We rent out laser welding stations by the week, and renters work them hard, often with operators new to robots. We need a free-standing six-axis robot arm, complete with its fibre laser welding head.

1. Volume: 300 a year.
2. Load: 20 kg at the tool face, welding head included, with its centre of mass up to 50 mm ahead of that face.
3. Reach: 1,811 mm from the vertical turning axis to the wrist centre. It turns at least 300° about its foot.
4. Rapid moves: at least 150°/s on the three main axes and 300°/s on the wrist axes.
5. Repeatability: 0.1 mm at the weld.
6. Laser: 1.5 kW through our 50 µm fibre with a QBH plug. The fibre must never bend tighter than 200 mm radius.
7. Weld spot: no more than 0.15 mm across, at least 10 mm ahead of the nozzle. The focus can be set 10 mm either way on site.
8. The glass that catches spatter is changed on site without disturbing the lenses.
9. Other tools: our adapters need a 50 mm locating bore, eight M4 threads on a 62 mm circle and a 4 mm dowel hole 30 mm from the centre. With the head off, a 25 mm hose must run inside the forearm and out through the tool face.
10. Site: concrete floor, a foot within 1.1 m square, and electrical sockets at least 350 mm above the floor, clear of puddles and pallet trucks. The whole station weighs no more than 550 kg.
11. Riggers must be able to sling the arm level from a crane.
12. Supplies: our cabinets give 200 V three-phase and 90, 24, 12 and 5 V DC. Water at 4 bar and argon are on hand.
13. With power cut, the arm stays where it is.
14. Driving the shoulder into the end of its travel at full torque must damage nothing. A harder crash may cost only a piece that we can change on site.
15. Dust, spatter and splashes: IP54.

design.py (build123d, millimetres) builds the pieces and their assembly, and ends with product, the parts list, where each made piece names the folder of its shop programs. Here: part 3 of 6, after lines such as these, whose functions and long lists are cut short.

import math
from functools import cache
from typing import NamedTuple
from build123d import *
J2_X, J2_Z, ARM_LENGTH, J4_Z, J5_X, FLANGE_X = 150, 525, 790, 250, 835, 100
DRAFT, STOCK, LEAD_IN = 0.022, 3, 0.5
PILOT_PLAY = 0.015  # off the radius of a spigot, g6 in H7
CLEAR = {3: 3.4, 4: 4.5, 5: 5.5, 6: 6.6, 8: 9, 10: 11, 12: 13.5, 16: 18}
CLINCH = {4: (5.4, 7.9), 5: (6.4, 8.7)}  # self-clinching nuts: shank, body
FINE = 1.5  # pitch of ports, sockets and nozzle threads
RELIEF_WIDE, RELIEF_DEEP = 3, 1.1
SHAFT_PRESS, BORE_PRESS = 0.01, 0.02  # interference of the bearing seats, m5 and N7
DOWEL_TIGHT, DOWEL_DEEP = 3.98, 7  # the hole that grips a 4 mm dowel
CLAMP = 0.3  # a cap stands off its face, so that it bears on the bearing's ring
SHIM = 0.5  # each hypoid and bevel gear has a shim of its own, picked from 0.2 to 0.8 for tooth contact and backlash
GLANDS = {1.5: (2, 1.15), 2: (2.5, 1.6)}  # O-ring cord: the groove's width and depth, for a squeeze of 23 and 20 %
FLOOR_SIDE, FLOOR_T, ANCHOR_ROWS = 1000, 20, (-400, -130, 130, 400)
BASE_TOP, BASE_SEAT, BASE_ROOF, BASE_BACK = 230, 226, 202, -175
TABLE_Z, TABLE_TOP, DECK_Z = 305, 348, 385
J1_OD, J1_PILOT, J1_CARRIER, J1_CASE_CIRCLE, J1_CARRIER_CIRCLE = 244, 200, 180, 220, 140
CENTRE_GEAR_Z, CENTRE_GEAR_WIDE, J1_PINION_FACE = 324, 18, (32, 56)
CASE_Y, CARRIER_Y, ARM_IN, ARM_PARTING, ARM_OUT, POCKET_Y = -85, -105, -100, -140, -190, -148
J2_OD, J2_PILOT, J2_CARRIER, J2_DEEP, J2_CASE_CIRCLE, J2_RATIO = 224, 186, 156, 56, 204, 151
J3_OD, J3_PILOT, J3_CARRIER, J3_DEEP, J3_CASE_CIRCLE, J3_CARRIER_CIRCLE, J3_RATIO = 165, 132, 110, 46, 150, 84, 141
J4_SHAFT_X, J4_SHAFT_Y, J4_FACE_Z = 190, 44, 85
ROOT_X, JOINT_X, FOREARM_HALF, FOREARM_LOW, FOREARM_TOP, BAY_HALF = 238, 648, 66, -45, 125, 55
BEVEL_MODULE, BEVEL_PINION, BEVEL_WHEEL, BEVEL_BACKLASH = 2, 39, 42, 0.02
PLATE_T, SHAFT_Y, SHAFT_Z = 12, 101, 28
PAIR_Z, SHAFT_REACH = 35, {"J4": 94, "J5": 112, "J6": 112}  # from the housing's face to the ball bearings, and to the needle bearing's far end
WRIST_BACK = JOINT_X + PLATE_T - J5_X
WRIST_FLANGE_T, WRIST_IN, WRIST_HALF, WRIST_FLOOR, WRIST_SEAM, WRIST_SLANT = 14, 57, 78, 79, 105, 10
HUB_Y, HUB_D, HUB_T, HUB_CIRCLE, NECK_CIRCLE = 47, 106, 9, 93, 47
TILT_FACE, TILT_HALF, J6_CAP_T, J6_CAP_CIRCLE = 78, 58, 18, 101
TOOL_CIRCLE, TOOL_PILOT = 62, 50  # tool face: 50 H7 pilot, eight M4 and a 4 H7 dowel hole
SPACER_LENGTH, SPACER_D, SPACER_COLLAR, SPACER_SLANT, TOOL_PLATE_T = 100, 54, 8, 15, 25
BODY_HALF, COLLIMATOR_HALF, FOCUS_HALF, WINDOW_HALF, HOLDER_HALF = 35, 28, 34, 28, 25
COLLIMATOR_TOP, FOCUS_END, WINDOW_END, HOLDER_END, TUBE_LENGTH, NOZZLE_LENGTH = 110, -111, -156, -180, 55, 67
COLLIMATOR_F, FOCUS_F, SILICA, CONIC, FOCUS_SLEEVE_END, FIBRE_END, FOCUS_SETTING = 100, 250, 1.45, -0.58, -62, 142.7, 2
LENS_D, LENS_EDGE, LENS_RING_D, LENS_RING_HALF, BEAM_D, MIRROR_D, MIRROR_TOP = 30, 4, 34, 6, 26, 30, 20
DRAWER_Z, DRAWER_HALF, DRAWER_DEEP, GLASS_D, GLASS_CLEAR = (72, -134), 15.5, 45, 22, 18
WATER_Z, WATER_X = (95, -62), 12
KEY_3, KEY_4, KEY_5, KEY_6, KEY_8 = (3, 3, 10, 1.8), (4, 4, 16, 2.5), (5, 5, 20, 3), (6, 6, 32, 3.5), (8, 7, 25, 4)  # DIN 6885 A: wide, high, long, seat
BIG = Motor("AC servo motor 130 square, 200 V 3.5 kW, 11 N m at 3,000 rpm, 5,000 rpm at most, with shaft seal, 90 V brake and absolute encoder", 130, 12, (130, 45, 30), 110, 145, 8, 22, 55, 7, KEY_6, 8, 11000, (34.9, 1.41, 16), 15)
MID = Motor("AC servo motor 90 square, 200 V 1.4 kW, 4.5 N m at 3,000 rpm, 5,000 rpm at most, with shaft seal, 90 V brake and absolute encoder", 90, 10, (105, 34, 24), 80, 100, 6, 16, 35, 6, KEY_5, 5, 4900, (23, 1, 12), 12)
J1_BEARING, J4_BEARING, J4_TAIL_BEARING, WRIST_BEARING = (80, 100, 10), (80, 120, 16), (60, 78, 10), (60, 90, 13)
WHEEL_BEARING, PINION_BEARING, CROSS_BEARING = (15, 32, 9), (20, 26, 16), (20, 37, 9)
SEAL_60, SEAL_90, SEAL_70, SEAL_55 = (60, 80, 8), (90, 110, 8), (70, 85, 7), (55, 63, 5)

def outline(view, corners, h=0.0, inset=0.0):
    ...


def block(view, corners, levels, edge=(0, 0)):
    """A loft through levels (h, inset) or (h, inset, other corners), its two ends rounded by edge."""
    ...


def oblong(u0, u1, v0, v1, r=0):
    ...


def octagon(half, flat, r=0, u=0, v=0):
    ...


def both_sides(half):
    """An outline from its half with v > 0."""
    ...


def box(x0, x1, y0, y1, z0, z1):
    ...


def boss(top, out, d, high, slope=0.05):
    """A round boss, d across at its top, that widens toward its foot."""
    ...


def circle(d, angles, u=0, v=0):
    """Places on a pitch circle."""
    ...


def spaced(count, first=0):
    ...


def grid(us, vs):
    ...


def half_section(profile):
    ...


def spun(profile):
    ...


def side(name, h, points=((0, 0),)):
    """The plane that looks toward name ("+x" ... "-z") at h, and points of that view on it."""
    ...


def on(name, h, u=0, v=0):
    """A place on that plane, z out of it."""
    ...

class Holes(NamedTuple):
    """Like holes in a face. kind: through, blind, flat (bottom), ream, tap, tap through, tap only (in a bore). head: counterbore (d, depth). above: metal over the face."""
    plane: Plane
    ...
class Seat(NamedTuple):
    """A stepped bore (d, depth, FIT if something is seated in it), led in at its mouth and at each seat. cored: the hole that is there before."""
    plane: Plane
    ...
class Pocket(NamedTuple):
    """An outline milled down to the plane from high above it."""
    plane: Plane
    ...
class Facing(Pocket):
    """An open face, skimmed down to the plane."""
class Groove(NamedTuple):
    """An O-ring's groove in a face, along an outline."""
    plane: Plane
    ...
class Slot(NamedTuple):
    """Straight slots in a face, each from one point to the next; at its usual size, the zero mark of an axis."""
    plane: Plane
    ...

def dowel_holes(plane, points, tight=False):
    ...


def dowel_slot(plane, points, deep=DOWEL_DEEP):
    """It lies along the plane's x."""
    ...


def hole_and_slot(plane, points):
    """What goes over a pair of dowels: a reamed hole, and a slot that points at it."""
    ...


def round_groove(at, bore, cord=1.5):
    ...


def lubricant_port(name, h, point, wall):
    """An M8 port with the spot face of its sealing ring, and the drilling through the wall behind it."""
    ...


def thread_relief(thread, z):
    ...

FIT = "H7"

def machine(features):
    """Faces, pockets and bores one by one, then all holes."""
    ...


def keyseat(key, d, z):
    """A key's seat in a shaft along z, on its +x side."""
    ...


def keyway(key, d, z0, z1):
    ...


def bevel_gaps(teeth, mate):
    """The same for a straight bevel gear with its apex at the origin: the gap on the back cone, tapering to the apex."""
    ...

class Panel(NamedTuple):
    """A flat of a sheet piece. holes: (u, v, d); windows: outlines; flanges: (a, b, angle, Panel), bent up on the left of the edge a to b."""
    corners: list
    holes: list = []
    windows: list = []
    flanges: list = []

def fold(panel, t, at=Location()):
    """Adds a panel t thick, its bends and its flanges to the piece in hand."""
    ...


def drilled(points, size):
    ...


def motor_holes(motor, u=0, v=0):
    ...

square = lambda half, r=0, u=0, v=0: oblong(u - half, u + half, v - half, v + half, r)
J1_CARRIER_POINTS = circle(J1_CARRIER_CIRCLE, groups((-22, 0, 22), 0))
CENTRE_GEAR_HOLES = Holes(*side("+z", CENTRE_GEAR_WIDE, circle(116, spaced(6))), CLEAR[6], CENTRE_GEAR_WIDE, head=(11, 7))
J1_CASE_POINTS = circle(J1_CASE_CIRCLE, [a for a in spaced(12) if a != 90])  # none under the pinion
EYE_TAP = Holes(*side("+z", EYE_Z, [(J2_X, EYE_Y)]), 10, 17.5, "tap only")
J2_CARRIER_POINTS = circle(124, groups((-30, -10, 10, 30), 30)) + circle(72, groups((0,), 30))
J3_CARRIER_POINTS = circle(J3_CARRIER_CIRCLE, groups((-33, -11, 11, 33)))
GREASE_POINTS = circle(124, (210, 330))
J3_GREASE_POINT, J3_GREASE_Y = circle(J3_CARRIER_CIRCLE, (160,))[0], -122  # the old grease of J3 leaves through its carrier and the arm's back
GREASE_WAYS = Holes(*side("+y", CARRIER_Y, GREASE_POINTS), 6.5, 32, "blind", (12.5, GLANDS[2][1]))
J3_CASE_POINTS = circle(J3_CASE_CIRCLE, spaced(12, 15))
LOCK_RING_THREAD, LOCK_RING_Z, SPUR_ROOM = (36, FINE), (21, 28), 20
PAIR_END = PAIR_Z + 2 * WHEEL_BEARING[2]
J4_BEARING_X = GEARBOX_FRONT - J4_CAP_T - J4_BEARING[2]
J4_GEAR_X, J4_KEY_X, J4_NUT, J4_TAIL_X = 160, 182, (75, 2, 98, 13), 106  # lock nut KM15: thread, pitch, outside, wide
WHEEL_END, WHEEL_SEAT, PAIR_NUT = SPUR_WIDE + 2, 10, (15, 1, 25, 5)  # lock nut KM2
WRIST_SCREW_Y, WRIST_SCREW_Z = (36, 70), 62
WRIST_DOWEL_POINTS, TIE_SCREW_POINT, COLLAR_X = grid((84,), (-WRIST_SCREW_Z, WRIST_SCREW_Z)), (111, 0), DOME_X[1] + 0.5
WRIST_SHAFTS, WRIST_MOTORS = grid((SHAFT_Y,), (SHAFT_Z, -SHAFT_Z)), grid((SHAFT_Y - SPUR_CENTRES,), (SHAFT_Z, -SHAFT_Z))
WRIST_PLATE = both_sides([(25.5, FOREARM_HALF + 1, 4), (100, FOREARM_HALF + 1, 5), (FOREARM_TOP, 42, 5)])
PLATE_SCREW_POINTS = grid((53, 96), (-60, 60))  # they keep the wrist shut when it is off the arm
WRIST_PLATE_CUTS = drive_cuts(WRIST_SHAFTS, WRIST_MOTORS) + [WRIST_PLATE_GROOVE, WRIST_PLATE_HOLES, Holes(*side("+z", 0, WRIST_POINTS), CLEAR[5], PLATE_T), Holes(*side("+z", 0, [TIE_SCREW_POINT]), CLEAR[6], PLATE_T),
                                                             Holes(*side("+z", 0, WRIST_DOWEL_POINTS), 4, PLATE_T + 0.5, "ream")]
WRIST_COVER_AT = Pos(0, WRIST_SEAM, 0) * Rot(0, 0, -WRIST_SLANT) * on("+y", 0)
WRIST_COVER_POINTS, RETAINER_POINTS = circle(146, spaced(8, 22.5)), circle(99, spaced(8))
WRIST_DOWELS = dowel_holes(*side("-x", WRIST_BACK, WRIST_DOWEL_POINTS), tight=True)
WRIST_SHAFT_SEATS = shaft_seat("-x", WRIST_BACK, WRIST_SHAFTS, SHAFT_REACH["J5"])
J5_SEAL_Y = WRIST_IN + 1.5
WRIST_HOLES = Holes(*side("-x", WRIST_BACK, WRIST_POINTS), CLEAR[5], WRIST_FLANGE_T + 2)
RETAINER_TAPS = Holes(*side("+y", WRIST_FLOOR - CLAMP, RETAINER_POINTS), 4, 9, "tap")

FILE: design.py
WRIST_HOUSING_CUTS = [
    Pocket(*side("-y", WRIST_IN, oblong(-104, 100, -95, 95, 11)), STOCK + 5),
    Slot(*side("-y", WRIST_IN, [(-TILT_HALF, 0), (-TILT_HALF - 14, 0)])),
    # The driver's way to the wrist screws, with J5 at zero
    Slot(*side("-y", WRIST_IN, [(x, way * WRIST_SCREW_Z) for way in (1, -1) for x in (-76, 64)]), 10, WRIST_SCREW_Y[1] + 4.5 - WRIST_IN),
    Seat(*side("+y", FOREARM_TOP), [(128, FOREARM_TOP - WRIST_FLOOR + CLAMP), (WRIST_BEARING[1], FOREARM_TOP - WRIST_FLOOR + WRIST_BEARING[2], FIT), (SEAL_70[1], FOREARM_TOP - J5_SEAL_Y, FIT),
                                    (79, FOREARM_TOP - WRIST_IN + 1)], cored=70, above=1),
    RETAINER_TAPS,
    Facing(*side("-x", WRIST_BACK, oblong(20, 130, -72, 72)), STOCK + 3),
    *WRIST_SHAFT_SEATS,
    Seat(*side("-x", WRIST_BACK, WRIST_MOTORS), [(26, SPUR_ROOM)]),
    WRIST_HOLES, WRIST_DOWELS, Holes(*side("-x", WRIST_BACK, PLATE_SCREW_POINTS), 4, 9.5, "tap"), Holes(*side("-x", WRIST_BACK, [TIE_SCREW_POINT]), 6, 19, "tap"),
    *[Pocket(*side(name, way * 55.5, oblong(WRIST_BACK + WRIST_FLANGE_T, WRIST_BACK + 40, 15, 93, 3.5)), 12) for name, way in (("+z", 1), ("-z", -1))],  # seats of the screws' heads
    Pocket(Plane(WRIST_COVER_AT), oblong(-WRIST_HALF - 2, 105, -95, 95, 11), 30),
    Holes(Plane(WRIST_COVER_AT), WRIST_COVER_POINTS[:3] + WRIST_COVER_POINTS[5:] + [(-73, 0)], 4, 9.5, "tap"),
]


@cache
def wrist_housing_body():
    """The side arm: a flange, a beam that thins toward the joint, and an octagonal head."""
    back, neck, low = WRIST_BACK - STOCK - 1, WRIST_BACK + WRIST_FLANGE_T + STOCK, WRIST_IN - STOCK
    plan = lambda x: both_sides([(x, 56, 4), (-70, 56, 40), (-34, WRIST_HALF + 1, 16), (35, WRIST_HALF + 1, 12), (WRIST_HALF + 4, 33, 12)])
    crown = both_sides([(back + 1, 42, 4), (-70, 42, 40), (-34, 60, 16), (10, 60, 12), (30, 25, 12)])
    with BuildPart() as body:
        add(block("xz", plan(back), [(low, 1), (100, 0), (112, 0.3), (FOREARM_TOP, 0, crown)]))
        add(block("xz", None, [(28, 0, oblong(back + 1.6, neck + 2, -52, 52, 4)), (low + 1, 0, oblong(back + 1, -104, -54.5, 54.5, 4))]))
        add(block("xz", None, [(28, 1.6, oblong(back, neck, -FOREARM_HALF - 1.5, FOREARM_HALF + 1.5, 3)), (100, 0, oblong(back, neck, -FOREARM_HALF - 1.5, FOREARM_HALF + 1.5, 3)),
                               (FOREARM_TOP, 0, oblong(back + 0.6, neck - 1, -43, 43, 3))]))
    return body.part


@cache
def wrist_housing_core():
    """The rooms of the hypoid and the spur gears"""
    with BuildPart() as cores:
        add(on("+y", 0) * spun([(0, 30), (36, 30), (38, WRIST_FLOOR + 4), (58, WRIST_FLOOR + 4, 3), (59, 100), (58, 150), (0, 150)]))
        add(block("yz", oblong(42, 78, -38, 38, 8), [(WRIST_BACK - 30, 0), (-92, 0, oblong(64, 81, -36, 36, 8))]))
    return cores.part


def make_wrist_housing():
    with BuildPart() as housing:
        add(wrist_housing_body())
        add(wrist_housing_core(), mode=Mode.SUBTRACT)
        machine(WRIST_HOUSING_CUTS)
    return housing.part


def make_wrist_motor_plate():
    with BuildPart() as plate:
        extrude(outline("xy", WRIST_PLATE), PLATE_T, dir=(0, 0, -1))
        machine(WRIST_PLATE_CUTS)
    return plate.part


WRIST_COVER_HOLES = Holes(*side("+z", 20, WRIST_HOUSING_CUTS[-1].points), CLEAR[4], 20, head=(9, 16))
WRIST_PORT = Holes(*side("+z", 16, [(-42, 0)]), 8, 16, "tap through", (16, 6))
WRIST_COVER_GROOVE = round_groove(on("-z", 0), 134)
WRIST_COVER_CUTS = [Facing(*side("-z", 0, square(90)), STOCK + 1), WRIST_COVER_GROOVE, WRIST_COVER_HOLES, WRIST_PORT]


@cache
def wrist_cover_body():
    """A bevelled wedge: its seam slants, its top lies level with the side arm."""
    rim = octagon(WRIST_HALF + 1, 34, 12)
    with BuildPart() as body:
        add(block("xy", rim, [(-STOCK, 0), (6, 0.3), (32, 30)]))
        split(bisect_by=Plane(WRIST_COVER_AT.inverse() * on("+y", FOREARM_TOP)), keep=Keep.BOTTOM)
    return body.part


@cache
def wrist_cover_core():
    return block("xy", octagon(43, 24, 10, 13), [(-20, 0.4), (-STOCK, 0), (10, 4)], (0, 3))


def make_wrist_cover():
    with BuildPart() as cover:
        add(wrist_cover_body())
        add(wrist_cover_core(), mode=Mode.SUBTRACT)
        machine(WRIST_COVER_CUTS)
    return cover.part


RETAINER_T = 3
J5_RETAINER = Panel(square(58, 57.9), drilled(RETAINER_POINTS, 4) + [(0, 0, 82)])
HUB_POINTS = circle(HUB_CIRCLE, [way * a for a in (50, 87, 124, 161) for way in (1, -1)])
NECK_Y, NECK_TOP, CROSS_BORE = WRIST_FLOOR - WRIST_BEARING[2], WRIST_FLOOR - 3, CROSS_BEARING[1] - BORE_PRESS
J5_HUB = [(CROSS_BORE / 2, HUB_Y, 0.5), (HUB_D / 2 - PILOT_PLAY, HUB_Y, 0.5), (HUB_D / 2 - PILOT_PLAY, HUB_Y + HUB_T, 0.5), (SEAL_70[0] / 2, HUB_Y + HUB_T), (SEAL_70[0] / 2, NECK_Y, 1), (WRIST_BEARING[0] / 2, NECK_Y),
          (WRIST_BEARING[0] / 2, NECK_TOP, 0.5), (CROSS_BORE / 2, NECK_TOP, 0.5), (CROSS_BORE / 2, NECK_TOP - CROSS_BEARING[2]), (16.5, NECK_TOP - CROSS_BEARING[2]),
          (16.5, HUB_Y + CROSS_BEARING[2]), (CROSS_BORE / 2, HUB_Y + CROSS_BEARING[2])]
HUB_HOLES = Holes(*side("+z", HUB_Y + HUB_T, HUB_POINTS), CLEAR[5], HUB_T, head=(9.5, 5))
NECK_TAPS = Holes(*side("+z", NECK_TOP, circle(NECK_CIRCLE, spaced(8))), 5, 11, "tap")
HUB_DOWEL_POINT = [(-48, 0)]
J5_HUB_CUTS = [HUB_HOLES, NECK_TAPS, dowel_slot(*side("+z", HUB_Y + HUB_T, HUB_DOWEL_POINT), HUB_T + 1.5)]
# Between the inner rings of the cross shaft's bearings; its length is fitted for their preload
CROSS_SPACER = [(10.1, HUB_Y + CROSS_BEARING[2], 0.3), (12.5, HUB_Y + CROSS_BEARING[2], 0.3), (12.5, NECK_TOP - CROSS_BEARING[2], 0.3), (10.1, NECK_TOP - CROSS_BEARING[2], 0.3)]


def make_j5_retainer():
    with BuildPart() as ring:
        fold(J5_RETAINER, RETAINER_T)
    return ring.part


def make_j5_hub():
    with BuildPart() as hub:
        revolve(half_section(J5_HUB), Axis.Z)
        machine(J5_HUB_CUTS)
    return hub.part


def make_cross_shaft_spacer():
    with BuildPart() as spacer:
        revolve(half_section(CROSS_SPACER), Axis.Z)
    return spacer.part


J6_BEARING_X, J6_GEAR_X, J6_KEY_X, J6_SEAL_X, J6_NUT = TILT_FACE - 6, 38, 58, 25, (58, 1.5, 67, 6)  # the nut's thread passes over the rear seal's track
J6_CAP_POINTS = circle(J6_CAP_CIRCLE, spaced(8, 22.5))
HUB_GROOVE, WRIST_DRAIN = round_groove(on("+y", HUB_Y), 82), Holes(*side("-y", -57, [(62, 0)]), 8, 15, "tap through", (16, 3), 1)
HUB_DOWEL = dowel_holes(*side("+y", HUB_Y, HUB_DOWEL_POINT), tight=True)
FLANK_PANEL, FLANK_Z, FLANK_SLOTS_X, FLANK_SLOT_Y = [(-30, 45, 6), (-30, 24, 6), (44, 24, 0), (54, -16, 6), (70, -16, 6), (70, 45, 6)], TILT_HALF - 3, (-18, -10, 34, 42, 54, 62), 37
TILTING_BODY_CUTS = [
    Facing(*side("+y", HUB_Y + HUB_T, oblong(-65, 90, -65, 65)), STOCK + 3),
    Seat(*side("+y", HUB_Y + HUB_T), [(HUB_D, HUB_T, FIT), (79, 22)]), HUB_GROOVE,
    Holes(*side("+y", HUB_Y, HUB_POINTS), 5, 10, "tap"), HUB_DOWEL,
    Facing(*side("+x", TILT_FACE, square(65)), STOCK + 2),
    Seat(*side("+x", TILT_FACE), [(WRIST_BEARING[1], TILT_FACE - J6_BEARING_X, FIT), (86, 47), (SEAL_55[1], TILT_FACE - J6_SEAL_X, FIT), (57, 75)]),
    Holes(*side("+x", TILT_FACE, J6_CAP_POINTS), 4, 10.5, "tap"), WRIST_DRAIN,
    Slot(*side("-x", -TILT_HALF, [(HUB_Y + HUB_T - y, 0) for y in (0, 12)]), deep=1.5),
    *[cut for name, z in (("+z", FLANK_Z), ("-z", -FLANK_Z))  # each flank has a sunk panel with three slots
      for cut in (Pocket(*side(name, z, FLANK_PANEL), TILT_HALF - FLANK_Z + 1), Slot(*side(name, z, grid(FLANK_SLOTS_X, (FLANK_SLOT_Y,))), 4, 3))],
]


@cache
def tilting_body_body():
    """An L: the plate under the J5 hub, and the octagonal ring round J6."""
    front = TILT_FACE + STOCK + 1
    ring = lambda y, *back: (y, 0, both_sides([(x, z, 4) for x, z in back] + [(front - (33 - y) * DRAFT, back[-1][1], 4)]))
    with BuildPart() as body:
        add(block("xz", both_sides([(-TILT_HALF, 25, 10), (-25, TILT_HALF, 10), (front, TILT_HALF, 4)]), [(29, 3), (33, 0), (HUB_Y + HUB_T + STOCK, 0.6)]))
        add(block("xz", None, [ring(-57, (42, 8), (44, 17), (48, 26)), ring(-45, (27, 12), (31, 25), (45, 38)), ring(-26, (22, 24), (27, 41), (44, 56)), ring(0, (21, 36), (26, 48), (43, 57)),
                               ring(18, (19, 38), (24, 49), (38, 57.5)), ring(33, (0, 44), (5, 53), (16, TILT_HALF))]))
    return body.part


def make_tilting_body():
    with BuildPart() as body:
        add(tilting_body_body())
        machine(TILTING_BODY_CUTS)
    return body.part


J6_GLAND_R = WRIST_BEARING[1] / 2 + GLANDS[1.5][0]
J6_CAP = [(J6_GLAND_R, CLAMP), (56, CLAMP, 0.5), (56, 11, 0.5), (52.5, 11), (52.5, J6_CAP_T, 1), (SEAL_70[1] / 2, J6_CAP_T, 0.5), (SEAL_70[1] / 2, 10.5), (40, 10.5), (40, 7),
          (WRIST_BEARING[1] / 2, 7), (WRIST_BEARING[1] / 2, GLANDS[1.5][1], 0.3), (J6_GLAND_R, GLANDS[1.5][1])]
J6_CAP_HOLES = Holes(*side("+z", J6_CAP_T, J6_CAP_POINTS), CLEAR[4], J6_CAP_T, head=(9, 7))
J6_CAP_CUTS = [J6_CAP_HOLES, Slot(*side("+z", J6_CAP_T, [(46, 0), (53, 0)]))]  # at zero the flange's dowel stands at the mark
TOOL_POINTS, TOOL_DOWEL = circle(TOOL_CIRCLE, spaced(8, 22.5)), [(TOOL_CIRCLE / 2 - 1, 0)]
TOOL_FLANGE = [(24, 23, 1), (SEAL_55[0] / 2, 23, 1), (SEAL_55[0] / 2, J6_GEAR_X - 7.5), (J6_NUT[0] / 2, J6_GEAR_X - 6.5), (J6_NUT[0] / 2, J6_GEAR_X + 3), (30, J6_GEAR_X + 3, 0.5),
               (30, J6_BEARING_X + WRIST_BEARING[2]), (SEAL_70[0] / 2, J6_BEARING_X + WRIST_BEARING[2], 0.3), (SEAL_70[0] / 2, FLANGE_X, 1), (TOOL_PILOT / 2, FLANGE_X, 0.5), (TOOL_PILOT / 2, FLANGE_X - 6), (24, FLANGE_X - 6)]
TOOL_FLANGE_CUTS = [Holes(*side("+z", FLANGE_X, TOOL_POINTS), 4, 10, "tap"), Holes(*side("+z", FLANGE_X, TOOL_DOWEL), 4, 7, "ream"), keyseat(KEY_4, WRIST_BEARING[0], J6_KEY_X)]


def make_j6_bearing_cap():
    with BuildPart() as cap:
        revolve(half_section(J6_CAP), Axis.Z)
        machine(J6_CAP_CUTS)
    return cap.part


def make_tool_flange():
    with BuildPart() as flange:
        revolve(half_section(TOOL_FLANGE), Axis.Z)
        machine(TOOL_FLANGE_CUTS)
    return flange.part


# ================================================================ welding head: z up its beam, x away from the flange
SPACER_END = Pos(0, 0, SPACER_LENGTH) * Rot(-SPACER_SLANT, 0, 0)
SPACER_POINTS, MOUNT_POINTS = circle(38, spaced(4, 45)), grid((-22, 22), (-25, 25))
SPACER_PINS, MOUNT_PINS, NOSE_PINS = (grid((-r, r), (0,)) for r in (19, 22, 20))  # two dowels in each of four joints between the flange and the nozzle
SPACER_DOWELS = dowel_holes(Plane(SPACER_END), SPACER_PINS, tight=True)
TOOL_SPACER = [(10, -4, 0.5), (TOOL_PILOT / 2 - 0.02, -4, 0.5), (TOOL_PILOT / 2 - 0.02, 0), (36, 0, 0.5), (36, SPACER_COLLAR, 0.5), (SPACER_D / 2, SPACER_COLLAR), (SPACER_D / 2, SPACER_LENGTH + 8), (10, SPACER_LENGTH + 8)]
SPACER_HOLES = Holes(*side("-z", 0, TOOL_POINTS), CLEAR[4], SPACER_COLLAR)
TOOL_SPACER_CUTS = [SPACER_HOLES, Holes(*side("-z", 0, TOOL_DOWEL), 3.8, SPACER_COLLAR), Holes(*side("-z", 0, TOOL_DOWEL), DOWEL_TIGHT, 6, "ream"),
                    Facing(Plane(SPACER_END), square(32), 16), Holes(Plane(SPACER_END), SPACER_POINTS, 6, 14, "tap"), SPACER_DOWELS]
TOOL_PLATE = octagon(38, 34, 1)
PLATE_HOLES = Holes(*side("+z", TOOL_PLATE_T, SPACER_POINTS), CLEAR[6], TOOL_PLATE_T, head=(11, 7))
MOUNT_TAPS = Holes(*side("+z", TOOL_PLATE_T, MOUNT_POINTS), 4, 9, "tap")
MOUNT_DOWELS = dowel_holes(*side("+z", TOOL_PLATE_T, MOUNT_PINS), tight=True)
TOOL_PLATE_CUTS = [PLATE_HOLES, MOUNT_TAPS, MOUNT_DOWELS, *hole_and_slot(*side("-z", 0, SPACER_PINS)),
                   Holes(*side("-x", -38, grid((-27, 27), (15,))), 6, 6, "tap")]  # for a wire feeder's bracket


def make_tool_spacer():
    with BuildPart() as spacer:
        revolve(half_section(TOOL_SPACER), Axis.Z)
        machine(TOOL_SPACER_CUTS)
    return spacer.part


def make_tool_plate():
    with BuildPart() as plate:
        extrude(outline("xy", TOOL_PLATE), TOOL_PLATE_T, dir=(0, 0, 1))
        machine(TOOL_PLATE_CUTS)
    return plate.part


corners_at = lambda half: grid((-half, half), (-half, half))
COLLIMATOR_POINTS, FOCUS_POINTS, NOSE_POINTS = corners_at(17), corners_at(29), corners_at(19.5)
SIDE_COVER_POINTS, SIDE_COVER_T, CAMERA_POINTS, DRAWER_SCREW_Y = corners_at(23), 3, [(0, -22), (0, 22)], 20
COOLER_Z, COOLER_POINTS, PORT_CAP_Z = -90, grid((-23, 23), (-12, 12)), -82
LENS_CUSHION = GLANDS[1.5][1]  # an O-ring presses each lens on its shoulder


def lens_seat(deep):
    """The ring stands off its step and bears on the O-ring, so that the block seats on the head's body"""
    return [(LENS_RING_D, deep + CLAMP, FIT), (LENS_D + 0.1, deep + LENS_CUSHION + LENS_EDGE, FIT)]


def water_way(half, z):
    """Two M5 ports in a block's side and the drilling that joins them, plugged at both ends."""
    ports = Holes(*side("-y", -half, [(-WATER_X, z), (WATER_X, z)]), 5, 5.5, "tap")
    plug = Holes(*side("-x", -half, [(8.5 - half, z)]), 5, 7, "tap")
    return [Holes(plug.plane, plug.points, 4.2, half + 2, "blind"), Holes(*side("+x", half, [(8.5 - half, z)]), 4.2, half, "blind"), ports, plug, Holes(*side("+x", half, [(8.5 - half, z)]), 5, 7, "tap")]


DRAWER_GLAND = Groove(Plane.XY, oblong(-DRAWER_HALF - 0.8, DRAWER_HALF + 0.8, -6.8, 6.8, 6))  # at the slot's mouth, under the drawer's front


def drawer_way(half, z):
    slot = oblong(-DRAWER_HALF - 0.1, DRAWER_HALF + 0.1, z - 6.1, z + 6.1, 5.2)
    return [Pocket(*side("+x", -18, slot), half + 18), DRAWER_GLAND._replace(plane=Plane(on("+x", half, 0, z))), Holes(*side("+x", half, [(-DRAWER_SCREW_Y, z), (DRAWER_SCREW_Y, z)]), 3, 4, "tap")]


HEAD_BODY, COLLIMATOR_BLOCK, FOCUS_BLOCK, WINDOW_BLOCK, NOZZLE_HOLDER = (octagon(half, half - (5 if half == COLLIMATOR_HALF else 3), 1) for half in (BODY_HALF, COLLIMATOR_HALF, FOCUS_HALF, WINDOW_HALF, HOLDER_HALF))
COLLIMATOR_WELLS = Holes(*side("-z", -BODY_HALF, COLLIMATOR_POINTS), 8, 48, "flat")
FOCUS_WELLS = Holes(*side("+z", BODY_HALF, FOCUS_POINTS), 7.5, 6, "flat")
SIDE_COVER_TAPS = Holes(*side("-y", -BODY_HALF, SIDE_COVER_POINTS), 3, 6, "tap")
CAMERA_TAPS = Holes(*side("+x", BODY_HALF, CAMERA_POINTS), 4, 10, "tap")
COOLER_TAPS = Holes(*side("-y", -FOCUS_HALF, [(u, COOLER_Z + v) for u, v in COOLER_POINTS]), 3, 6, "tap")
MOUNT_HOLES = Holes(*side("+x", BODY_HALF, MOUNT_POINTS), CLEAR[4], BODY_HALF, head=(7.5, 6.5))
HEAD_BODY_CUTS = [
    Seat(*side("+z", BODY_HALF), [(LENS_RING_D, LENS_RING_HALF, FIT), (BEAM_D, BODY_HALF - MIRROR_TOP + 1)]), Holes(*side("+z", BODY_HALF, COLLIMATOR_POINTS), CLEAR[4], 23), FOCUS_WELLS, Holes(*side("+z", BODY_HALF - 6, FOCUS_POINTS), CLEAR[4], 31),
    Seat(*side("-z", -BODY_HALF), [(LENS_RING_D, LENS_RING_HALF, FIT), (MIRROR_D, BODY_HALF + MIRROR_TOP, FIT)]), COLLIMATOR_WELLS, Holes(*side("-z", -BODY_HALF, FOCUS_POINTS), CLEAR[4], 33),
    Holes(*side("-x", -BODY_HALF, MOUNT_POINTS), CLEAR[4], BODY_HALF - 1), *hole_and_slot(*side("-x", -BODY_HALF, MOUNT_PINS)), MOUNT_HOLES, CAMERA_TAPS, Holes(*side("+x", BODY_HALF), 16, 24),
    SIDE_COVER_TAPS, Holes(*side("-y", -BODY_HALF), 5, BODY_HALF - MIRROR_D / 2, "tap through"),
]
COLLIMATOR_WATER, FOCUS_WATER = water_way(COLLIMATOR_HALF, WATER_Z[0]), water_way(FOCUS_HALF, WATER_Z[1])
SOCKET_THREAD, SOCKET_STUB, TUBE_THREAD, NOZZLE_THREAD = 24, 10, 24, 16
COLLIMATOR_BLOCK_CUTS = [
    Holes(*side("+z", COLLIMATOR_TOP), SOCKET_THREAD, SOCKET_STUB + FOCUS_SETTING + 2.5, "tap", fine=FINE),
    Seat(*side("-z", BODY_HALF), lens_seat(LENS_RING_HALF) + [(BEAM_D, 27), (GLASS_CLEAR, 62)]), Holes(*side("-z", BODY_HALF, COLLIMATOR_POINTS), 4, 10, "tap"),
    *drawer_way(COLLIMATOR_HALF, DRAWER_Z[0]), *COLLIMATOR_WATER,
]
PORT_CAP_TAP = Holes(*side("+x", FOCUS_HALF, [(0, PORT_CAP_Z)]), NOZZLE_THREAD, 11, "tap", fine=FINE)
FOCUS_BLOCK_CUTS = [
    Seat(*side("+z", -BODY_HALF), lens_seat(-BODY_HALF - FOCUS_SLEEVE_END) + [(BEAM_D, -BODY_HALF - FOCUS_END + 1)]), Holes(*side("+z", -BODY_HALF, FOCUS_POINTS), 4, 8, "tap"),
    Holes(*side("-z", FOCUS_END, NOSE_POINTS), 4, 9, "tap"), *hole_and_slot(*side("-z", FOCUS_END, NOSE_PINS)), *FOCUS_WATER, COOLER_TAPS, PORT_CAP_TAP, Holes(PORT_CAP_TAP.plane, PORT_CAP_TAP.points, 8, 23),
]
WINDOW_DOWELS = [dowel_holes(*side(name, z, NOSE_PINS), tight=True) for name, z in (("+z", FOCUS_END), ("-z", WINDOW_END))]
WINDOW_BLOCK_CUTS = [
    Seat(*side("+z", FOCUS_END), [(BEAM_D, 12), (GLASS_CLEAR, FOCUS_END - WINDOW_END + 1)]), Holes(*side("+z", FOCUS_END, NOSE_POINTS), CLEAR[4], 24), Holes(*side("-z", WINDOW_END, NOSE_POINTS), CLEAR[4], 24),
    *drawer_way(WINDOW_HALF, DRAWER_Z[1]), *WINDOW_DOWELS, Slot(*side("-y", -WINDOW_HALF, grid((-WINDOW_HALF, WINDOW_HALF), (FOCUS_END - 10,))), 4),
]
NOSE_HOLES = Holes(*side("-z", HOLDER_END, NOSE_POINTS), CLEAR[4], WINDOW_END - HOLDER_END, head=(8, 6))
GAS_PORT = Holes(*side("+y", HOLDER_HALF, [(0, WINDOW_END - 6)]), 5, 15, "tap through")
AIR_KNIFE_TAPS = Holes(*side("-y", -HOLDER_HALF, grid((-12, 12), (WINDOW_END - 6,))), 3, 6, "tap")  # for an air knife, which this head hasn't
NOZZLE_HOLDER_CUTS = [Holes(*side("-z", HOLDER_END), TUBE_THREAD, WINDOW_END - HOLDER_END, "tap through", fine=FINE), NOSE_HOLES, GAS_PORT, *hole_and_slot(*side("+z", WINDOW_END, NOSE_PINS)), AIR_KNIFE_TAPS]


def head_block(corners, low, high, cuts):
    with BuildPart() as body:
        extrude(outline("xy", corners, low), high - low, dir=(0, 0, 1))
        machine(cuts)
    return body.part


def make_head_body():
    return head_block(HEAD_BODY, -BODY_HALF, BODY_HALF, HEAD_BODY_CUTS)


def make_collimator_block():
    return head_block(COLLIMATOR_BLOCK, BODY_HALF, COLLIMATOR_TOP, COLLIMATOR_BLOCK_CUTS)


def make_focus_block():
    return head_block(FOCUS_BLOCK, FOCUS_END, -BODY_HALF, FOCUS_BLOCK_CUTS)


def make_window_block():
    return head_block(WINDOW_BLOCK, WINDOW_END, FOCUS_END, WINDOW_BLOCK_CUTS)


def make_nozzle_holder():
    return head_block(NOZZLE_HOLDER, HOLDER_END, WINDOW_END, NOZZLE_HOLDER_CUTS)


# The cover glass's drawer: its front lies on z = 0, and its tongue reaches down to the beam.
DRAWER_FRONT, DRAWER_TONGUE, DRAWER_FRONT_T = oblong(-25, 25, -10, 10, 2), oblong(-DRAWER_HALF, DRAWER_HALF, -6, 6, 5.2), 5
DRAWER_HOLES = Holes(*side("+z", DRAWER_FRONT_T, [(-DRAWER_SCREW_Y, 0), (DRAWER_SCREW_Y, 0)]), CLEAR[3], DRAWER_FRONT_T)
GLASS_Z, GLASS_T, GLASS_THREAD, GLASS_RING_T = -3, 2, (24, 1), 5  # glass, O-ring and screwed ring all lie below the tongue's face
GLASS_RING_Z = GLASS_Z + GLASS_T + LENS_CUSHION
GLASS_TAP = Holes(*side("+y", 6, [(0, -COLLIMATOR_HALF)]), GLASS_THREAD[0], 7.4, "tap only", fine=GLASS_THREAD[1])
GLASS_DRAWER_CUTS = [DRAWER_HOLES, Seat(GLASS_TAP.plane, GLASS_TAP.points, [(GLASS_TAP.drill[0], 7.8), (GLASS_D + 0.2, 6 - GLASS_Z, FIT), (GLASS_CLEAR, 13)]), GLASS_TAP]
SIDE_COVER = Panel(square(30, 3), drilled(SIDE_COVER_POINTS, 3))
COOLER_COVER = Panel(oblong(-30, 30, -19, 19, 3), drilled(COOLER_POINTS, 3))
LENS_RING, FOCUS_SLEEVE = ([(BEAM_D / 2, low, 0.3), (LENS_RING_D / 2 - 0.02, low, 0.5), (LENS_RING_D / 2 - 0.02, LENS_RING_HALF, 0.5), (BEAM_D / 2, LENS_RING_HALF, 0.3)]
                           for low in (-LENS_RING_HALF, FOCUS_SLEEVE_END + BODY_HALF))
NOZZLE_TUBE = [((NOZZLE_THREAD - FINE) / 2, -TUBE_LENGTH), (15, -TUBE_LENGTH, 1), (15, -30), (18, -30, 1), (18, -20, 1), (16, -20), (16, 0, 0.5), (TUBE_THREAD / 2, 0), (TUBE_THREAD / 2, 12, 1.2), ((NOZZLE_THREAD - FINE) / 2, 12)]
NOZZLE_TUBE_CUTS = [Holes(*side("-z", -TUBE_LENGTH), NOZZLE_THREAD, 13, "tap", fine=FINE)]
NOZZLE_STUB = 10
NOZZLE = [(4, -NOZZLE_LENGTH), (5.5, -NOZZLE_LENGTH), (11, -8), (11, 0, 0.5), (NOZZLE_THREAD / 2, 0), (NOZZLE_THREAD / 2, NOZZLE_STUB, 1.2), (5, NOZZLE_STUB), (5, -16), (4, -17)]
PORT_CAP = [(0, -8), (NOZZLE_THREAD / 2, -8, 1.2), (NOZZLE_THREAD / 2, 0), (19, 0, 0.3), (19, 4, 1), (12, 4), (12, 7, 1), (0, 7)]
FOCUS_RING_NUT, FOCUS_RING_HIGH = 6, 10  # its skirt covers the socket's thread at any setting
FOCUS_RING = [((SOCKET_THREAD - FINE) / 2, 0), (26, 0, 0.5), (26, FOCUS_RING_HIGH, 1), (22.3, FOCUS_RING_HIGH, 0.3), (22.3, FOCUS_RING_NUT), ((SOCKET_THREAD - FINE) / 2, FOCUS_RING_NUT)]
FOCUS_RING_CUTS = [Holes(*side("+z", FOCUS_RING_NUT), SOCKET_THREAD, FOCUS_RING_NUT, "tap through", fine=FINE),
                   Slot(*side("+z", FOCUS_RING_HIGH, [p for a in spaced(4, 45) for d in (40, 56) for p in circle(d, (a,))]), 4, 3)]  # for a hook spanner


def make_glass_drawer():
    with BuildPart() as drawer:
        extrude(outline("xy", DRAWER_FRONT), DRAWER_FRONT_T, dir=(0, 0, 1))
        extrude(outline("xy", DRAWER_TONGUE), DRAWER_DEEP, dir=(0, 0, -1))
        machine(GLASS_DRAWER_CUTS)
    return drawer.part


def make_head_side_cover():
    with BuildPart() as cover:
        fold(SIDE_COVER, SIDE_COVER_T)
    return cover.part


def make_focus_side_cover():
    with BuildPart() as cover:
        fold(COOLER_COVER, SIDE_COVER_T)
    return cover.part


def make_lens_ring():
    with BuildPart() as ring:
        revolve(half_section(LENS_RING), Axis.Z)
    return ring.part

def make_focus_sleeve():
    with BuildPart() as sleeve:
        revolve(half_section(FOCUS_SLEEVE), Axis.Z)
    return sleeve.part


def make_nozzle_tube():
    with BuildPart() as tube:
        revolve(half_section(NOZZLE_TUBE), Axis.Z)
        add(thread_relief(TUBE_THREAD, 0), mode=Mode.SUBTRACT)
        machine(NOZZLE_TUBE_CUTS)
    return tube.part


def make_nozzle():
    with BuildPart() as nozzle:
        revolve(half_section(NOZZLE), Axis.Z)
        add(thread_relief(NOZZLE_THREAD, 0), mode=Mode.SUBTRACT)
    return nozzle.part


def make_focus_lock_ring():
    with BuildPart() as ring:
        revolve(half_section(FOCUS_RING), Axis.Z)
        machine(FOCUS_RING_CUTS)
    return ring.part


def make_port_cap():
    with BuildPart() as cap:
        revolve(half_section(PORT_CAP), Axis.Z)
        add(thread_relief(NOZZLE_THREAD, -RELIEF_WIDE), mode=Mode.SUBTRACT)
    return cap.part


# ================================================================ bought units
class Reducer(NamedTuple):
    """A cycloidal reducer with its own angular-contact pair and lip seal. The case seats on z = 0, the carrier's face looks up."""
    od: float
    flange: float
    pilot: float
    deep: float
    carrier: float
    low: float
    face: float
    bore: list
    case_holes: Holes
    carrier_holes: Holes
    grease_ways: list
    outlet: list = []  # a port in the case, and a gallery round the carrier that leads to it
    mark: float = 0  # the line on the case's rim that faces the next link's zero mark


CASE_T, CARRIER_FACE, J1_FACE = CASE_Y - ARM_IN - 1, CASE_Y - CARRIER_Y, TABLE_Z - BASE_SEAT
CORD, GROOVE_DEEP, GROOVE_WIDE, GROOVE_Z = 2, 1.6, 2.7, (-4.2, -1.5)
INPUT_WALL, J2_INPUT, J3_INPUT = 7, 100, 80
mirrored = lambda points: [(u, -v) for u, v in points]
input_bore = lambda motor, low: [(0, CARRIER_FACE), (0, 10), (motor.shaft / 2 + INPUT_WALL + 0.5, 10), (motor.shaft / 2 + INPUT_WALL + 0.5, low)]
J1_OUTLET = lubricant_port("-y", -J1_OD / 2, (0, J1_FACE - 16), 33)  # under the discs, so that new grease drives the old down through them
J1_REDUCER = Reducer(J1_OD, J1_FACE - 6, J1_PILOT, 6, J1_CARRIER, 8, J1_FACE, [(46, J1_FACE), (46, J1_FACE - 6), (31, J1_FACE - 6), (31, 66), (40.1, 66), (40.1, 8)],
                     Holes(*side("+z", J1_FACE - 6, mirrored(J1_CASE_POINTS)), CLEAR[10], J1_FACE - 6, head=(17.5, 30)), Holes(*side("+z", J1_FACE, J1_CARRIER_POINTS), 12, 20, "tap"),
                     [Holes(*side("-z", 8, circle(J1_CARRIER - 12, spaced(3, 60))), GREASE_WAYS.d, J1_FACE - 24, "flat")], J1_OUTLET)
J2_REDUCER = Reducer(J2_OD, CASE_T, J2_PILOT, J2_DEEP, J2_CARRIER, -J2_DEEP, CARRIER_FACE, input_bore(BIG, -J2_DEEP),
                     Holes(*side("+z", CASE_T, circle(J2_CASE_CIRCLE, spaced(16, 11.25))), CLEAR[8], CASE_T, head=(14, 8.5)), Holes(*side("+z", CARRIER_FACE, J2_CARRIER_POINTS), 10, 20, "tap"),
                     [Holes(*side("+z", CARRIER_FACE, GREASE_POINTS), GREASE_WAYS.d, J2_DEEP + CARRIER_FACE)])
J3_REDUCER = Reducer(J3_OD, CASE_T, J3_PILOT, J3_DEEP, J3_CARRIER, -J3_DEEP, CARRIER_FACE, input_bore(MID, -J3_DEEP),
                     Holes(*side("-z", 0, J3_CASE_POINTS), 6, CASE_T, "tap through"), Holes(*side("-z", -J3_DEEP, J3_CARRIER_POINTS), CLEAR[8], J3_DEEP + CARRIER_FACE, head=(14, 10)),
                     [Holes(*side("+z", CARRIER_FACE, [J3_GREASE_POINT]), GREASE_WAYS.d, J3_DEEP + CARRIER_FACE)], mark=-90)


def reducer_case(r):
    bore, pilot, middle = r.carrier / 2 + 0.1, r.pilot / 2 - PILOT_PLAY, (r.low + r.flange) / 2
    with BuildPart() as case:
        revolve(half_section([(bore, -r.deep), (pilot, -r.deep, 1), *[(a, z) for z, ends in zip(GROOVE_Z, (1, -1)) for a in (pilot, r.pilot / 2 - GROOVE_DEEP)[::ends]], (pilot, 0),
                              (r.od / 2, 0, 0.5), (r.od / 2, r.flange, 1), (bore, r.flange),
                              (bore, middle + 16.1), (bore + 6, middle + 16.1), (bore + 6, middle - 16.1), (bore, middle - 16.1)]), Axis.Z)
        machine([r.case_holes, *r.outlet])
        add(Rot(0, 0, r.mark) * box(r.od / 2 - 0.5, r.od / 2, -0.5, 0.5, r.flange - 12, r.flange), mode=Mode.SUBTRACT)
    return case.part


def reducer_carrier(r):
    rim, middle = r.carrier / 2 - PILOT_PLAY, (r.low + r.flange) / 2
    with BuildPart() as carrier:
        revolve(half_section([(rim, r.low), *[(rim + a, middle + way * b) for way in (-1, 1) for a, b in [(0, 1), (6, 1), (6, 16), (0, 16)][::way]], (rim, r.face, 1), *r.bore]), Axis.Z)
        machine([r.carrier_holes, *r.grease_ways])
        if r.outlet:
            add(Pos(0, 0, r.outlet[1].places()[0].position.Z - 3) * washer(r.carrier - 20, r.carrier, 6), mode=Mode.SUBTRACT)
    return carrier.part


def input_gear(motor, length):
    r, hole = motor.shaft / 2, CLEAR[motor.end_screw] / 2
    with BuildPart() as gear:
        revolve(half_section([(r, motor.collar, 0.5), (r + INPUT_WALL, motor.collar), (r + INPUT_WALL, motor.reach + 12, 2), (r + 2, motor.reach + 12), (r + 2, length, 1), (hole, length),
                              (hole, motor.reach + 1), (r, motor.reach + 1)]), Axis.Z)
        add(keyway(motor.key, motor.shaft, motor.collar, motor.reach + 1), mode=Mode.SUBTRACT)
    return gear.part


SLEEVE_TAPS = Holes(*side("+z", CENTRE_GEAR_Z, CENTRE_GEAR_HOLES.points), 6, 11, "tap through")


def make_j1_reducer_input():
    with BuildPart() as sleeve:
        revolve(half_section([(31, 240), (40, 240), (40, CENTRE_GEAR_Z - 11), (66, CENTRE_GEAR_Z - 11), (66, CENTRE_GEAR_Z), (33.99, CENTRE_GEAR_Z), (33.99, CENTRE_GEAR_Z + 6, 0.5), (31, CENTRE_GEAR_Z + 6)]), Axis.Z)
        machine([SLEEVE_TAPS])
    return sleeve.part


shaft_tap = lambda m: Holes(*side("+z", m.reach), m.end_screw, 2.5 * m.end_screw, "tap")
key_z = lambda m: m.reach - 3 - m.key[2] / 2
motor_case = lambda m: octagon(m.side / 2, round((m.circle / 2 - m.screw) * math.sqrt(2) - m.side / 2), 2)
plug_at = lambda m: (m.side * 0.66, 0, m.side * 0.2 - m.lengths[0])
gland_at = lambda m: Pos(m.socket[0] + 20, 0, m.socket[0] / 2 + 5.5)


def motor_stator(m):
    back, journal = -m.lengths[0], m.shaft / 2 + 2.05
    with BuildPart() as stator:
        extrude(outline("xy", motor_case(m)), -back, dir=(0, 0, -1))
        extrude(outline("xy", octagon(m.side / 2, m.side / 2 - m.screw * 0.75)), m.flange, dir=(0, 0, -1))
        revolve(half_section([(0, 0), (m.pilot / 2 - 0.015, 0), (m.pilot / 2 - 0.015, m.collar - 2.5, 0.5), (0, m.collar - 2.5)]), Axis.Z)
        add(boss(plug_at(m), (1, 0, 0), m.socket[0], m.side * 0.2, 0))  # keyed power and brake socket
        revolve(half_section([(0, back), (journal, back), (journal, back + 10), (m.side * 0.27, back + 10), (m.side * 0.27, -14), (journal, -14), (journal, m.collar), (0, m.collar)]), Axis.Z, mode=Mode.SUBTRACT)
        add(Pos(0, 0, -GROOVE_DEEP) * washer(m.pilot + 2 * CORD - GROOVE_WIDE, m.pilot + 2 * CORD + GROOVE_WIDE, GROOVE_DEEP), mode=Mode.SUBTRACT)  # the O-ring's groove
        machine([Holes(*side("+z", 0, motor_holes(m)), CLEAR[m.screw], m.flange)])
    return stator.part


def motor_plug(m):
    """An angled plug. Its nut goes over the socket, whose face lies on z = 0, and its gland points along x."""
    (d, _, long), gland = m.socket, gland_at(m).position
    top = gland.Z + d / 2 - 1
    with BuildPart() as plug:
        revolve(half_section([(0, 0), (d / 2, 0), (d / 2, -long), (d / 2 + 2.8, -long, 0.5), (d / 2 + 2.8, 4, 1), (d / 2, 4), (d / 2, top, 3), (0, top)]), Axis.Z)
        add(boss(gland, (1, 0, 0), m.lead + 7, gland.X, 0))
        add(on("-x", gland.X - 1, 0, gland.Z) * hex_nut(m.lead, m.lead + 12, 12))
    return plug.part


def motor_rotor(m):
    """Shaft, magnets, brake disc and code disc."""
    back, journal = -m.lengths[0], m.shaft / 2 + 2
    end = back - m.lengths[1]
    discs = [(m.side * 0.2, end - 6, end - 4), (m.side * 0.33, back - 6, back - 1), (m.side * 0.27 - 0.5, back + 10.1, -14.1)]
    with BuildPart() as rotor:
        revolve(half_section([(0, end - 8), (journal, end - 8), *[p for r, a, b in discs for p in ((journal, a), (r, a), (r, b), (journal, b))], (journal, m.collar), (m.shaft / 2, m.collar),
                              (m.shaft / 2, m.reach, 0.5), (0, m.reach)]), Axis.Z)
        machine([keyseat(m.key, m.shaft, key_z(m)), shaft_tap(m)])
    return rotor.part


def motor_brake(m):
    with BuildPart() as brake:
        extrude(outline("xy", motor_case(m), -m.lengths[0], 0.5), m.lengths[1], dir=(0, 0, -1))
        machine([Seat(*side("+z", -m.lengths[0]), [(m.side * 0.7, 7), (m.shaft + 6, m.lengths[1])], lead=0)])
    return brake.part


def motor_encoder(m):
    top, end, r = -sum(m.lengths[:2]), -sum(m.lengths), m.side * 0.3
    with BuildPart() as cap:
        revolve(half_section([(0, end), (r, end, 3), (r, top), (r - 3, top), (r - 3, top - 11), (r - 4, top - 11), (r - 4, top - 14), (0, top - 14)]), Axis.Z)
        add(boss((r + 9, 0, (top + end) / 2), (1, 0, 0), m.lengths[2] * 0.55, 11, 0))  # keyed signal socket
    return cap.part


def encoder_board(m):
    """The round board behind the code disc, with its read head and its serial chip."""
    top, r = -sum(m.lengths[:2]), m.side * 0.3
    with BuildPart() as board:
        with Locations((0, 0, top - 11)):
            Cylinder(r - 3.1, 1.6, align=(Align.CENTER, Align.CENTER, Align.MIN))
        add([box(m.side * 0.2 - 4, m.side * 0.2, -3, 3, top - 10, top - 6.5), box(-5, 5, -5, 5, top - 12.4, top - 10)])
    return board.part


def o_ring(bore, cord=CORD):
    with BuildPart() as ring:
        Torus((bore + cord) / 2, cord / 2)
    return ring.part


def ring_bore(groove):
    return round(outline("xy", groove.corners).outer_wire().length / math.pi - groove.cord)


def laid_ring(groove):
    """An O-ring as it lies in a groove that isn't round."""
    path = outline("xy", groove.corners).outer_wire()
    with BuildPart() as ring:
        with BuildSketch(Plane(path @ 0, (0, 0, 1), path % 0)):
            Circle(groove.cord / 2)
        sweep(path=path)
    return ring.part


def clinch_nut(d):
    shank, body = CLINCH[d]
    return turned([(d / 2, -0.9), (shank / 2, -0.9), (shank / 2, 0), (body / 2, 0), (body / 2, 2), (d / 2, 2)])


def bearing_ring(size, outer):
    bore, od, wide = size
    pitch = (bore + od) / 4
    r, far, h = pitch + (0.12 if outer else -0.12), (od if outer else bore) / 2, 0.25 * wide
    with BuildPart() as ring:
        revolve(half_section([(far, 0, 0.3), (r, 0), (r, wide / 2 - h), (r + h, wide / 2), (r, wide / 2 + h), (r, wide), (far, wide, 0.3)]), Axis.Z)
    return ring.part


def lip_seal(size):
    """Its air side lies on z = 0, and its rubber jacket is 0.25 larger than its seat."""
    r, h, w = size[0] / 2, (size[1] + 0.25 - size[0]) / 2, size[2]
    case = [(0.93, 0), (1, 0.1), (1, 0.9), (0.93, 1), (0.72, 1), (0.72, 0.28)]
    lip = [(0.3, 0.28), (0.3, 0.56), (0.4, 0.66), (0.3, 0.95), (0.23, 0.95), (0, 0.76), (0, 0.68), (0.2, 0.28), (0.22, 0)]
    with BuildPart() as seal:
        revolve(half_section([(r + a * h, b * w) for a, b in case] + [(r + a * w, b * w) for a, b in lip]), Axis.Z)
    return seal.part


def turned(profile, cuts=(), keyed=()):
    with BuildPart() as part:
        revolve(half_section(profile), Axis.Z)
        machine(cuts)
        if keyed:
            add(keyway(*keyed), mode=Mode.SUBTRACT)
    return part.part


# The J6 pinion reaches over the teeth of the J5 ring on a neck, 1.25 mm clear of them and 0.95 at the thickest shim; it bends 0.03 mm at rated torque and 0.08 at peak.
PINION_HEADS, J6_NECK, TIP_GAP = {"J4": (19.5, 104, 130), "J5": (19.5, 117, 135), "J6": (14, 141, 160)}, 13, 0.25
J4_ROOT, J5_ROOT, J6_ROOT = (axis - head[0] / 2 - TIP_GAP for axis, head in zip((J4_SHAFT_X, SHAFT_Y, SHAFT_Y), PINION_HEADS.values()))
WHEEL_TAP = Holes(*side("-z", 0.5), 4, 10, "tap")
J4_RING = [(40, J4_GEAR_X, 0.5), (68, J4_GEAR_X), (75, 166), (75, J4_ROOT, 1), (55, J4_ROOT), (55, 172), (46, 172), (46, J4_BEARING_X - SHIM, 0.5), (40, J4_BEARING_X - SHIM, 0.5)]
J5_RING_WEB = 85.5
J5_RING = [(17, NECK_TOP + SHIM), (29.98, NECK_TOP + SHIM, 0.5), (29.98, WRIST_FLOOR + SHIM), (35, WRIST_FLOOR + SHIM), (35, 81.5), (45, 85), (61, 85, 0.5), (61, J5_ROOT), (48, J5_ROOT), (45, 89.5), (30, J5_RING_WEB), (17, J5_RING_WEB)]
J5_RING_HOLES = Holes(*side("+z", J5_RING_WEB, NECK_TAPS.points), CLEAR[5], 9, head=(9.5, 5))
J6_RING_TOP, CROSS_D, CROSS_SEAT = 95, 16, CROSS_BEARING[0] + SHAFT_PRESS
CROSS_END = J6_RING_TOP - 1  # the washer bears on the ring
J6_RING = [(CROSS_D / 2, NECK_TOP + SHIM), (13, NECK_TOP + SHIM), (15, 80), (15, J5_RING_WEB + 1.2), (30, J5_RING_WEB + 1.2), (44, 90.5), (44, J6_ROOT), (32, J6_ROOT), (31, 93), (15, 93), (15, J6_RING_TOP), (CROSS_D / 2, J6_RING_TOP)]
# The bevel gears' tips are turned to 77 and 84, to pass their bores of 79 and 86.
CROSS_SHAFT = [(0, 39), (25, 39), (28, 35), (34.8, 35), (38.5, 38.7), (38.5, 42.5), (35, 45.5), (12.5, 45.5), (12.5, HUB_Y - SHIM), (CROSS_SEAT / 2, HUB_Y - SHIM), (CROSS_SEAT / 2, NECK_TOP - SHIM, 0.3),
               (CROSS_D / 2, NECK_TOP - SHIM), (CROSS_D / 2, CROSS_END, 0.5), (0, CROSS_END)]
CROSS_TAP = Holes(*side("+z", CROSS_END), 6, 14, "tap")
BEVEL = [(34, 32), (37, 32), (42, 36.4), (42, 39), (35, 46.5), (35, J6_BEARING_X - SHIM, 0.5), (30, J6_BEARING_X - SHIM, 0.5), (30, J6_GEAR_X), (34, J6_GEAR_X)]


def hypoid_pinion(axis):
    """Case hardened and ground, so that the needles run on it."""
    (d, start, end), reach = PINION_HEADS[axis], SHAFT_REACH[axis]
    seat, journal, neck, nut = (WHEEL_BEARING[0] + SHAFT_PRESS) / 2, PINION_BEARING[0] / 2, (J6_NECK if axis == "J6" else d) / 2, PAIR_Z - PAIR_NUT[3] - 1
    return turned([(0, 0.5), (WHEEL_SEAT / 2, 0.5, 0.5), (WHEEL_SEAT / 2, WHEEL_END), (6.5, WHEEL_END), (6.5, nut), (PAIR_NUT[0] / 2, nut, 0.6), (PAIR_NUT[0] / 2, PAIR_Z + 1), (seat, PAIR_Z + 1.5), (seat, PAIR_END),
                   (journal, PAIR_END), (journal, reach + 1), (neck, reach + 4), *[(neck, start - 2), (d / 2, start)] * (neck < d / 2), (d / 2, end, 1), (0, end)], [keyseat(KEY_3, WHEEL_SEAT, WHEEL_END / 2), WHEEL_TAP])


def splines(top, high):
    """ISO 14 splines, 6 x 16 x 20."""
    return [Rot(0, 0, a) * box(0, top, -2, 2, NECK_TOP - 1, high) for a in spaced(6)]


def make_bevel_pinion_shaft():
    with BuildPart() as shaft:
        revolve(half_section(CROSS_SHAFT), Axis.Z)
        add(splines(9.4, CROSS_END - 1))
        add(bevel_gaps(BEVEL_PINION, BEVEL_WHEEL), mode=Mode.SUBTRACT)
        machine([CROSS_TAP])
    return shaft.part


def make_j6_hypoid_ring():
    with BuildPart() as ring:
        revolve(half_section(J6_RING), Axis.Z)
        add(splines(10, J6_RING_TOP), mode=Mode.SUBTRACT)
    return ring.part


def lock_nut(nut):
    thread, _, od, wide = nut
    with BuildPart() as part:
        revolve(half_section([(thread / 2, -wide), (od / 2, -wide, 1), (od / 2, 0, 1), (thread / 2, 0)]), Axis.Z)
        with PolarLocations(od / 2, 4):
            Box((od - thread) / 3, 6, 2 * wide, mode=Mode.SUBTRACT)
    return part.part


def parallel_key(key):
    with BuildPart() as part:
        with BuildSketch(Plane.YZ):
            SlotOverall(key[2], key[0], rotation=90)
        extrude(amount=key[1])
    return part.part


CAP_HEADS = {3: (5.5, 2.5), 4: (7, 3), 5: (8.5, 4), 6: (10, 5), 8: (13, 6), 10: (16, 8), 12: (18, 10), 16: (24, 14)}  # ISO 4762: head, key
BUTTON_HEADS = {3: (5.7, 1.65, 2), 4: (7.6, 2.2, 2.5), 5: (9.5, 2.75, 3), 8: (14, 4.4, 5)}  # ISO 7380: head, high, key


@cache
def cap_screw(d, length):
    head, key = CAP_HEADS[d]
    with BuildPart() as screw:
        revolve(half_section([(0, -length), (d / 2, -length, d / 10), (d / 2, 0), (head / 2, 0), (head / 2, d, d / 10), (0, d)]), Axis.Z)
        with BuildSketch(Plane.XY.offset(d)):
            RegularPolygon(key / 2, 6, major_radius=False)
        extrude(amount=-0.55 * d, mode=Mode.SUBTRACT)
    return screw.part


@cache
def button_screw(d, length):
    head, high, key = BUTTON_HEADS[d]
    with BuildPart() as screw:
        with BuildSketch(Plane.XZ):
            with BuildLine():
                Polyline((0.38 * d, high), (0, high), (0, -length), (0.4 * d, -length), (d / 2, d / 10 - length), (d / 2, 0), (head / 2, 0), (head / 2, 0.15 * high))
                RadiusArc((0.38 * d, high), (head / 2, 0.15 * high), d)
            make_face()
        revolve(axis=Axis.Z)
        with BuildSketch(Plane.XY.offset(high)):
            RegularPolygon(key / 2, 6, major_radius=False)
        extrude(amount=-0.6 * high, mode=Mode.SUBTRACT)
    return screw.part


def set_screw(length, d=5):
    with BuildPart() as screw:
        Cylinder(d / 2, length, align=(Align.CENTER, Align.CENTER, Align.MAX))
        with BuildSketch():
            RegularPolygon(d / 4, 6, major_radius=False)
        extrude(amount=-0.4 * d, mode=Mode.SUBTRACT)
    return screw.part


def washer(bore, od, t):
    return turned([(bore / 2, 0), (od / 2, 0), (od / 2, t), (bore / 2, t)])


def hex_nut(d, flats, high):
    with BuildPart() as nut:
        with BuildSketch():
            RegularPolygon(flats / 2, 6, major_radius=False)
        extrude(amount=high)
        revolve(half_section([(d / 2, 0), (0.6 * flats, 0, min(0.1 * flats, high / 3)), (0.6 * flats, high, min(0.1 * flats, high / 3)), (d / 2, high)]), Axis.Z, mode=Mode.INTERSECT)
    return nut.part


def make_floor_anchor():
    with BuildPart() as anchor:
        revolve(half_section([(0, -FLOOR_T), (8, -FLOOR_T), (8, 0), (17, 0), (17, 3), (8, 3), (8, 30, 1.5), (0, 30)]), Axis.Z)
        add(Pos(0, 0, 3) * hex_nut(16, 24, 14.8))
    return anchor.part


def make_eye_thread_plug():
    """It closes the thread of the shop's eye bolt, M10 for 400 kg at any angle, which lifts the turret and comes out before the lower arm goes on."""
    return set_screw(16, EYE_TAP.d)


def stud(thread, deep, d, high, bore=0):
    """A round fitting on a threaded stub."""
    return turned([(bore / 2, -deep), (thread / 2, -deep, 0.4), (thread / 2, 0), (d / 2, 0), (d / 2, high, 1), (bore / 2, high)])


ELBOW_AXIS, ELBOW_REACH, UNION_HIGH, UNION_TAIL = 13, 21, 22, 22


def make_push_in_elbow():
    with BuildPart() as elbow:
        revolve(half_section([(0, -4), (2.5, -4, 0.4), (2.5, 0), (4.3, 0), (4.3, 4), (5.5, 4), (5.5, ELBOW_AXIS), (0, ELBOW_AXIS)]), Axis.Z)
        add(boss((0, ELBOW_REACH, ELBOW_AXIS), (0, 1, 0), 12.8, ELBOW_REACH + 6.4, 0))
        add([boss((0, ELBOW_REACH, ELBOW_AXIS), (0, 1, 0), 6, 17, 0), boss((0, 5, ELBOW_AXIS), (0, 1, 0), 4, 7, 0), boss((0, 0, ELBOW_AXIS), (0, 0, 1), 2.5, 17, 0)], mode=Mode.SUBTRACT)
    return elbow.part


def make_hose_union():
    barbs = [p for z in (0, 5) for p in ((2.2, z - UNION_TAIL), (2.8, z + 4 - UNION_TAIL), (2.2, z + 4 - UNION_TAIL))]
    return turned([(1.5, -UNION_TAIL), *barbs, (2.2, -8), (5, -8, 0.4), (5, 0), (9, 0), (9, UNION_HIGH, 1), (1.5, UNION_HIGH)])


EARTH_HOLE = 5.3  # hole in the palm
EARTH_B = 9.5  # palm width
EARTH_T = 1.7  # palm thickness
EARTH_L = 23  # length overall
EARTH_TUBE = 5.5  # tube diameter
EARTH_INNER = 3.8  # tube bore
EARTH_BARREL = 8  # tube length for the crimp
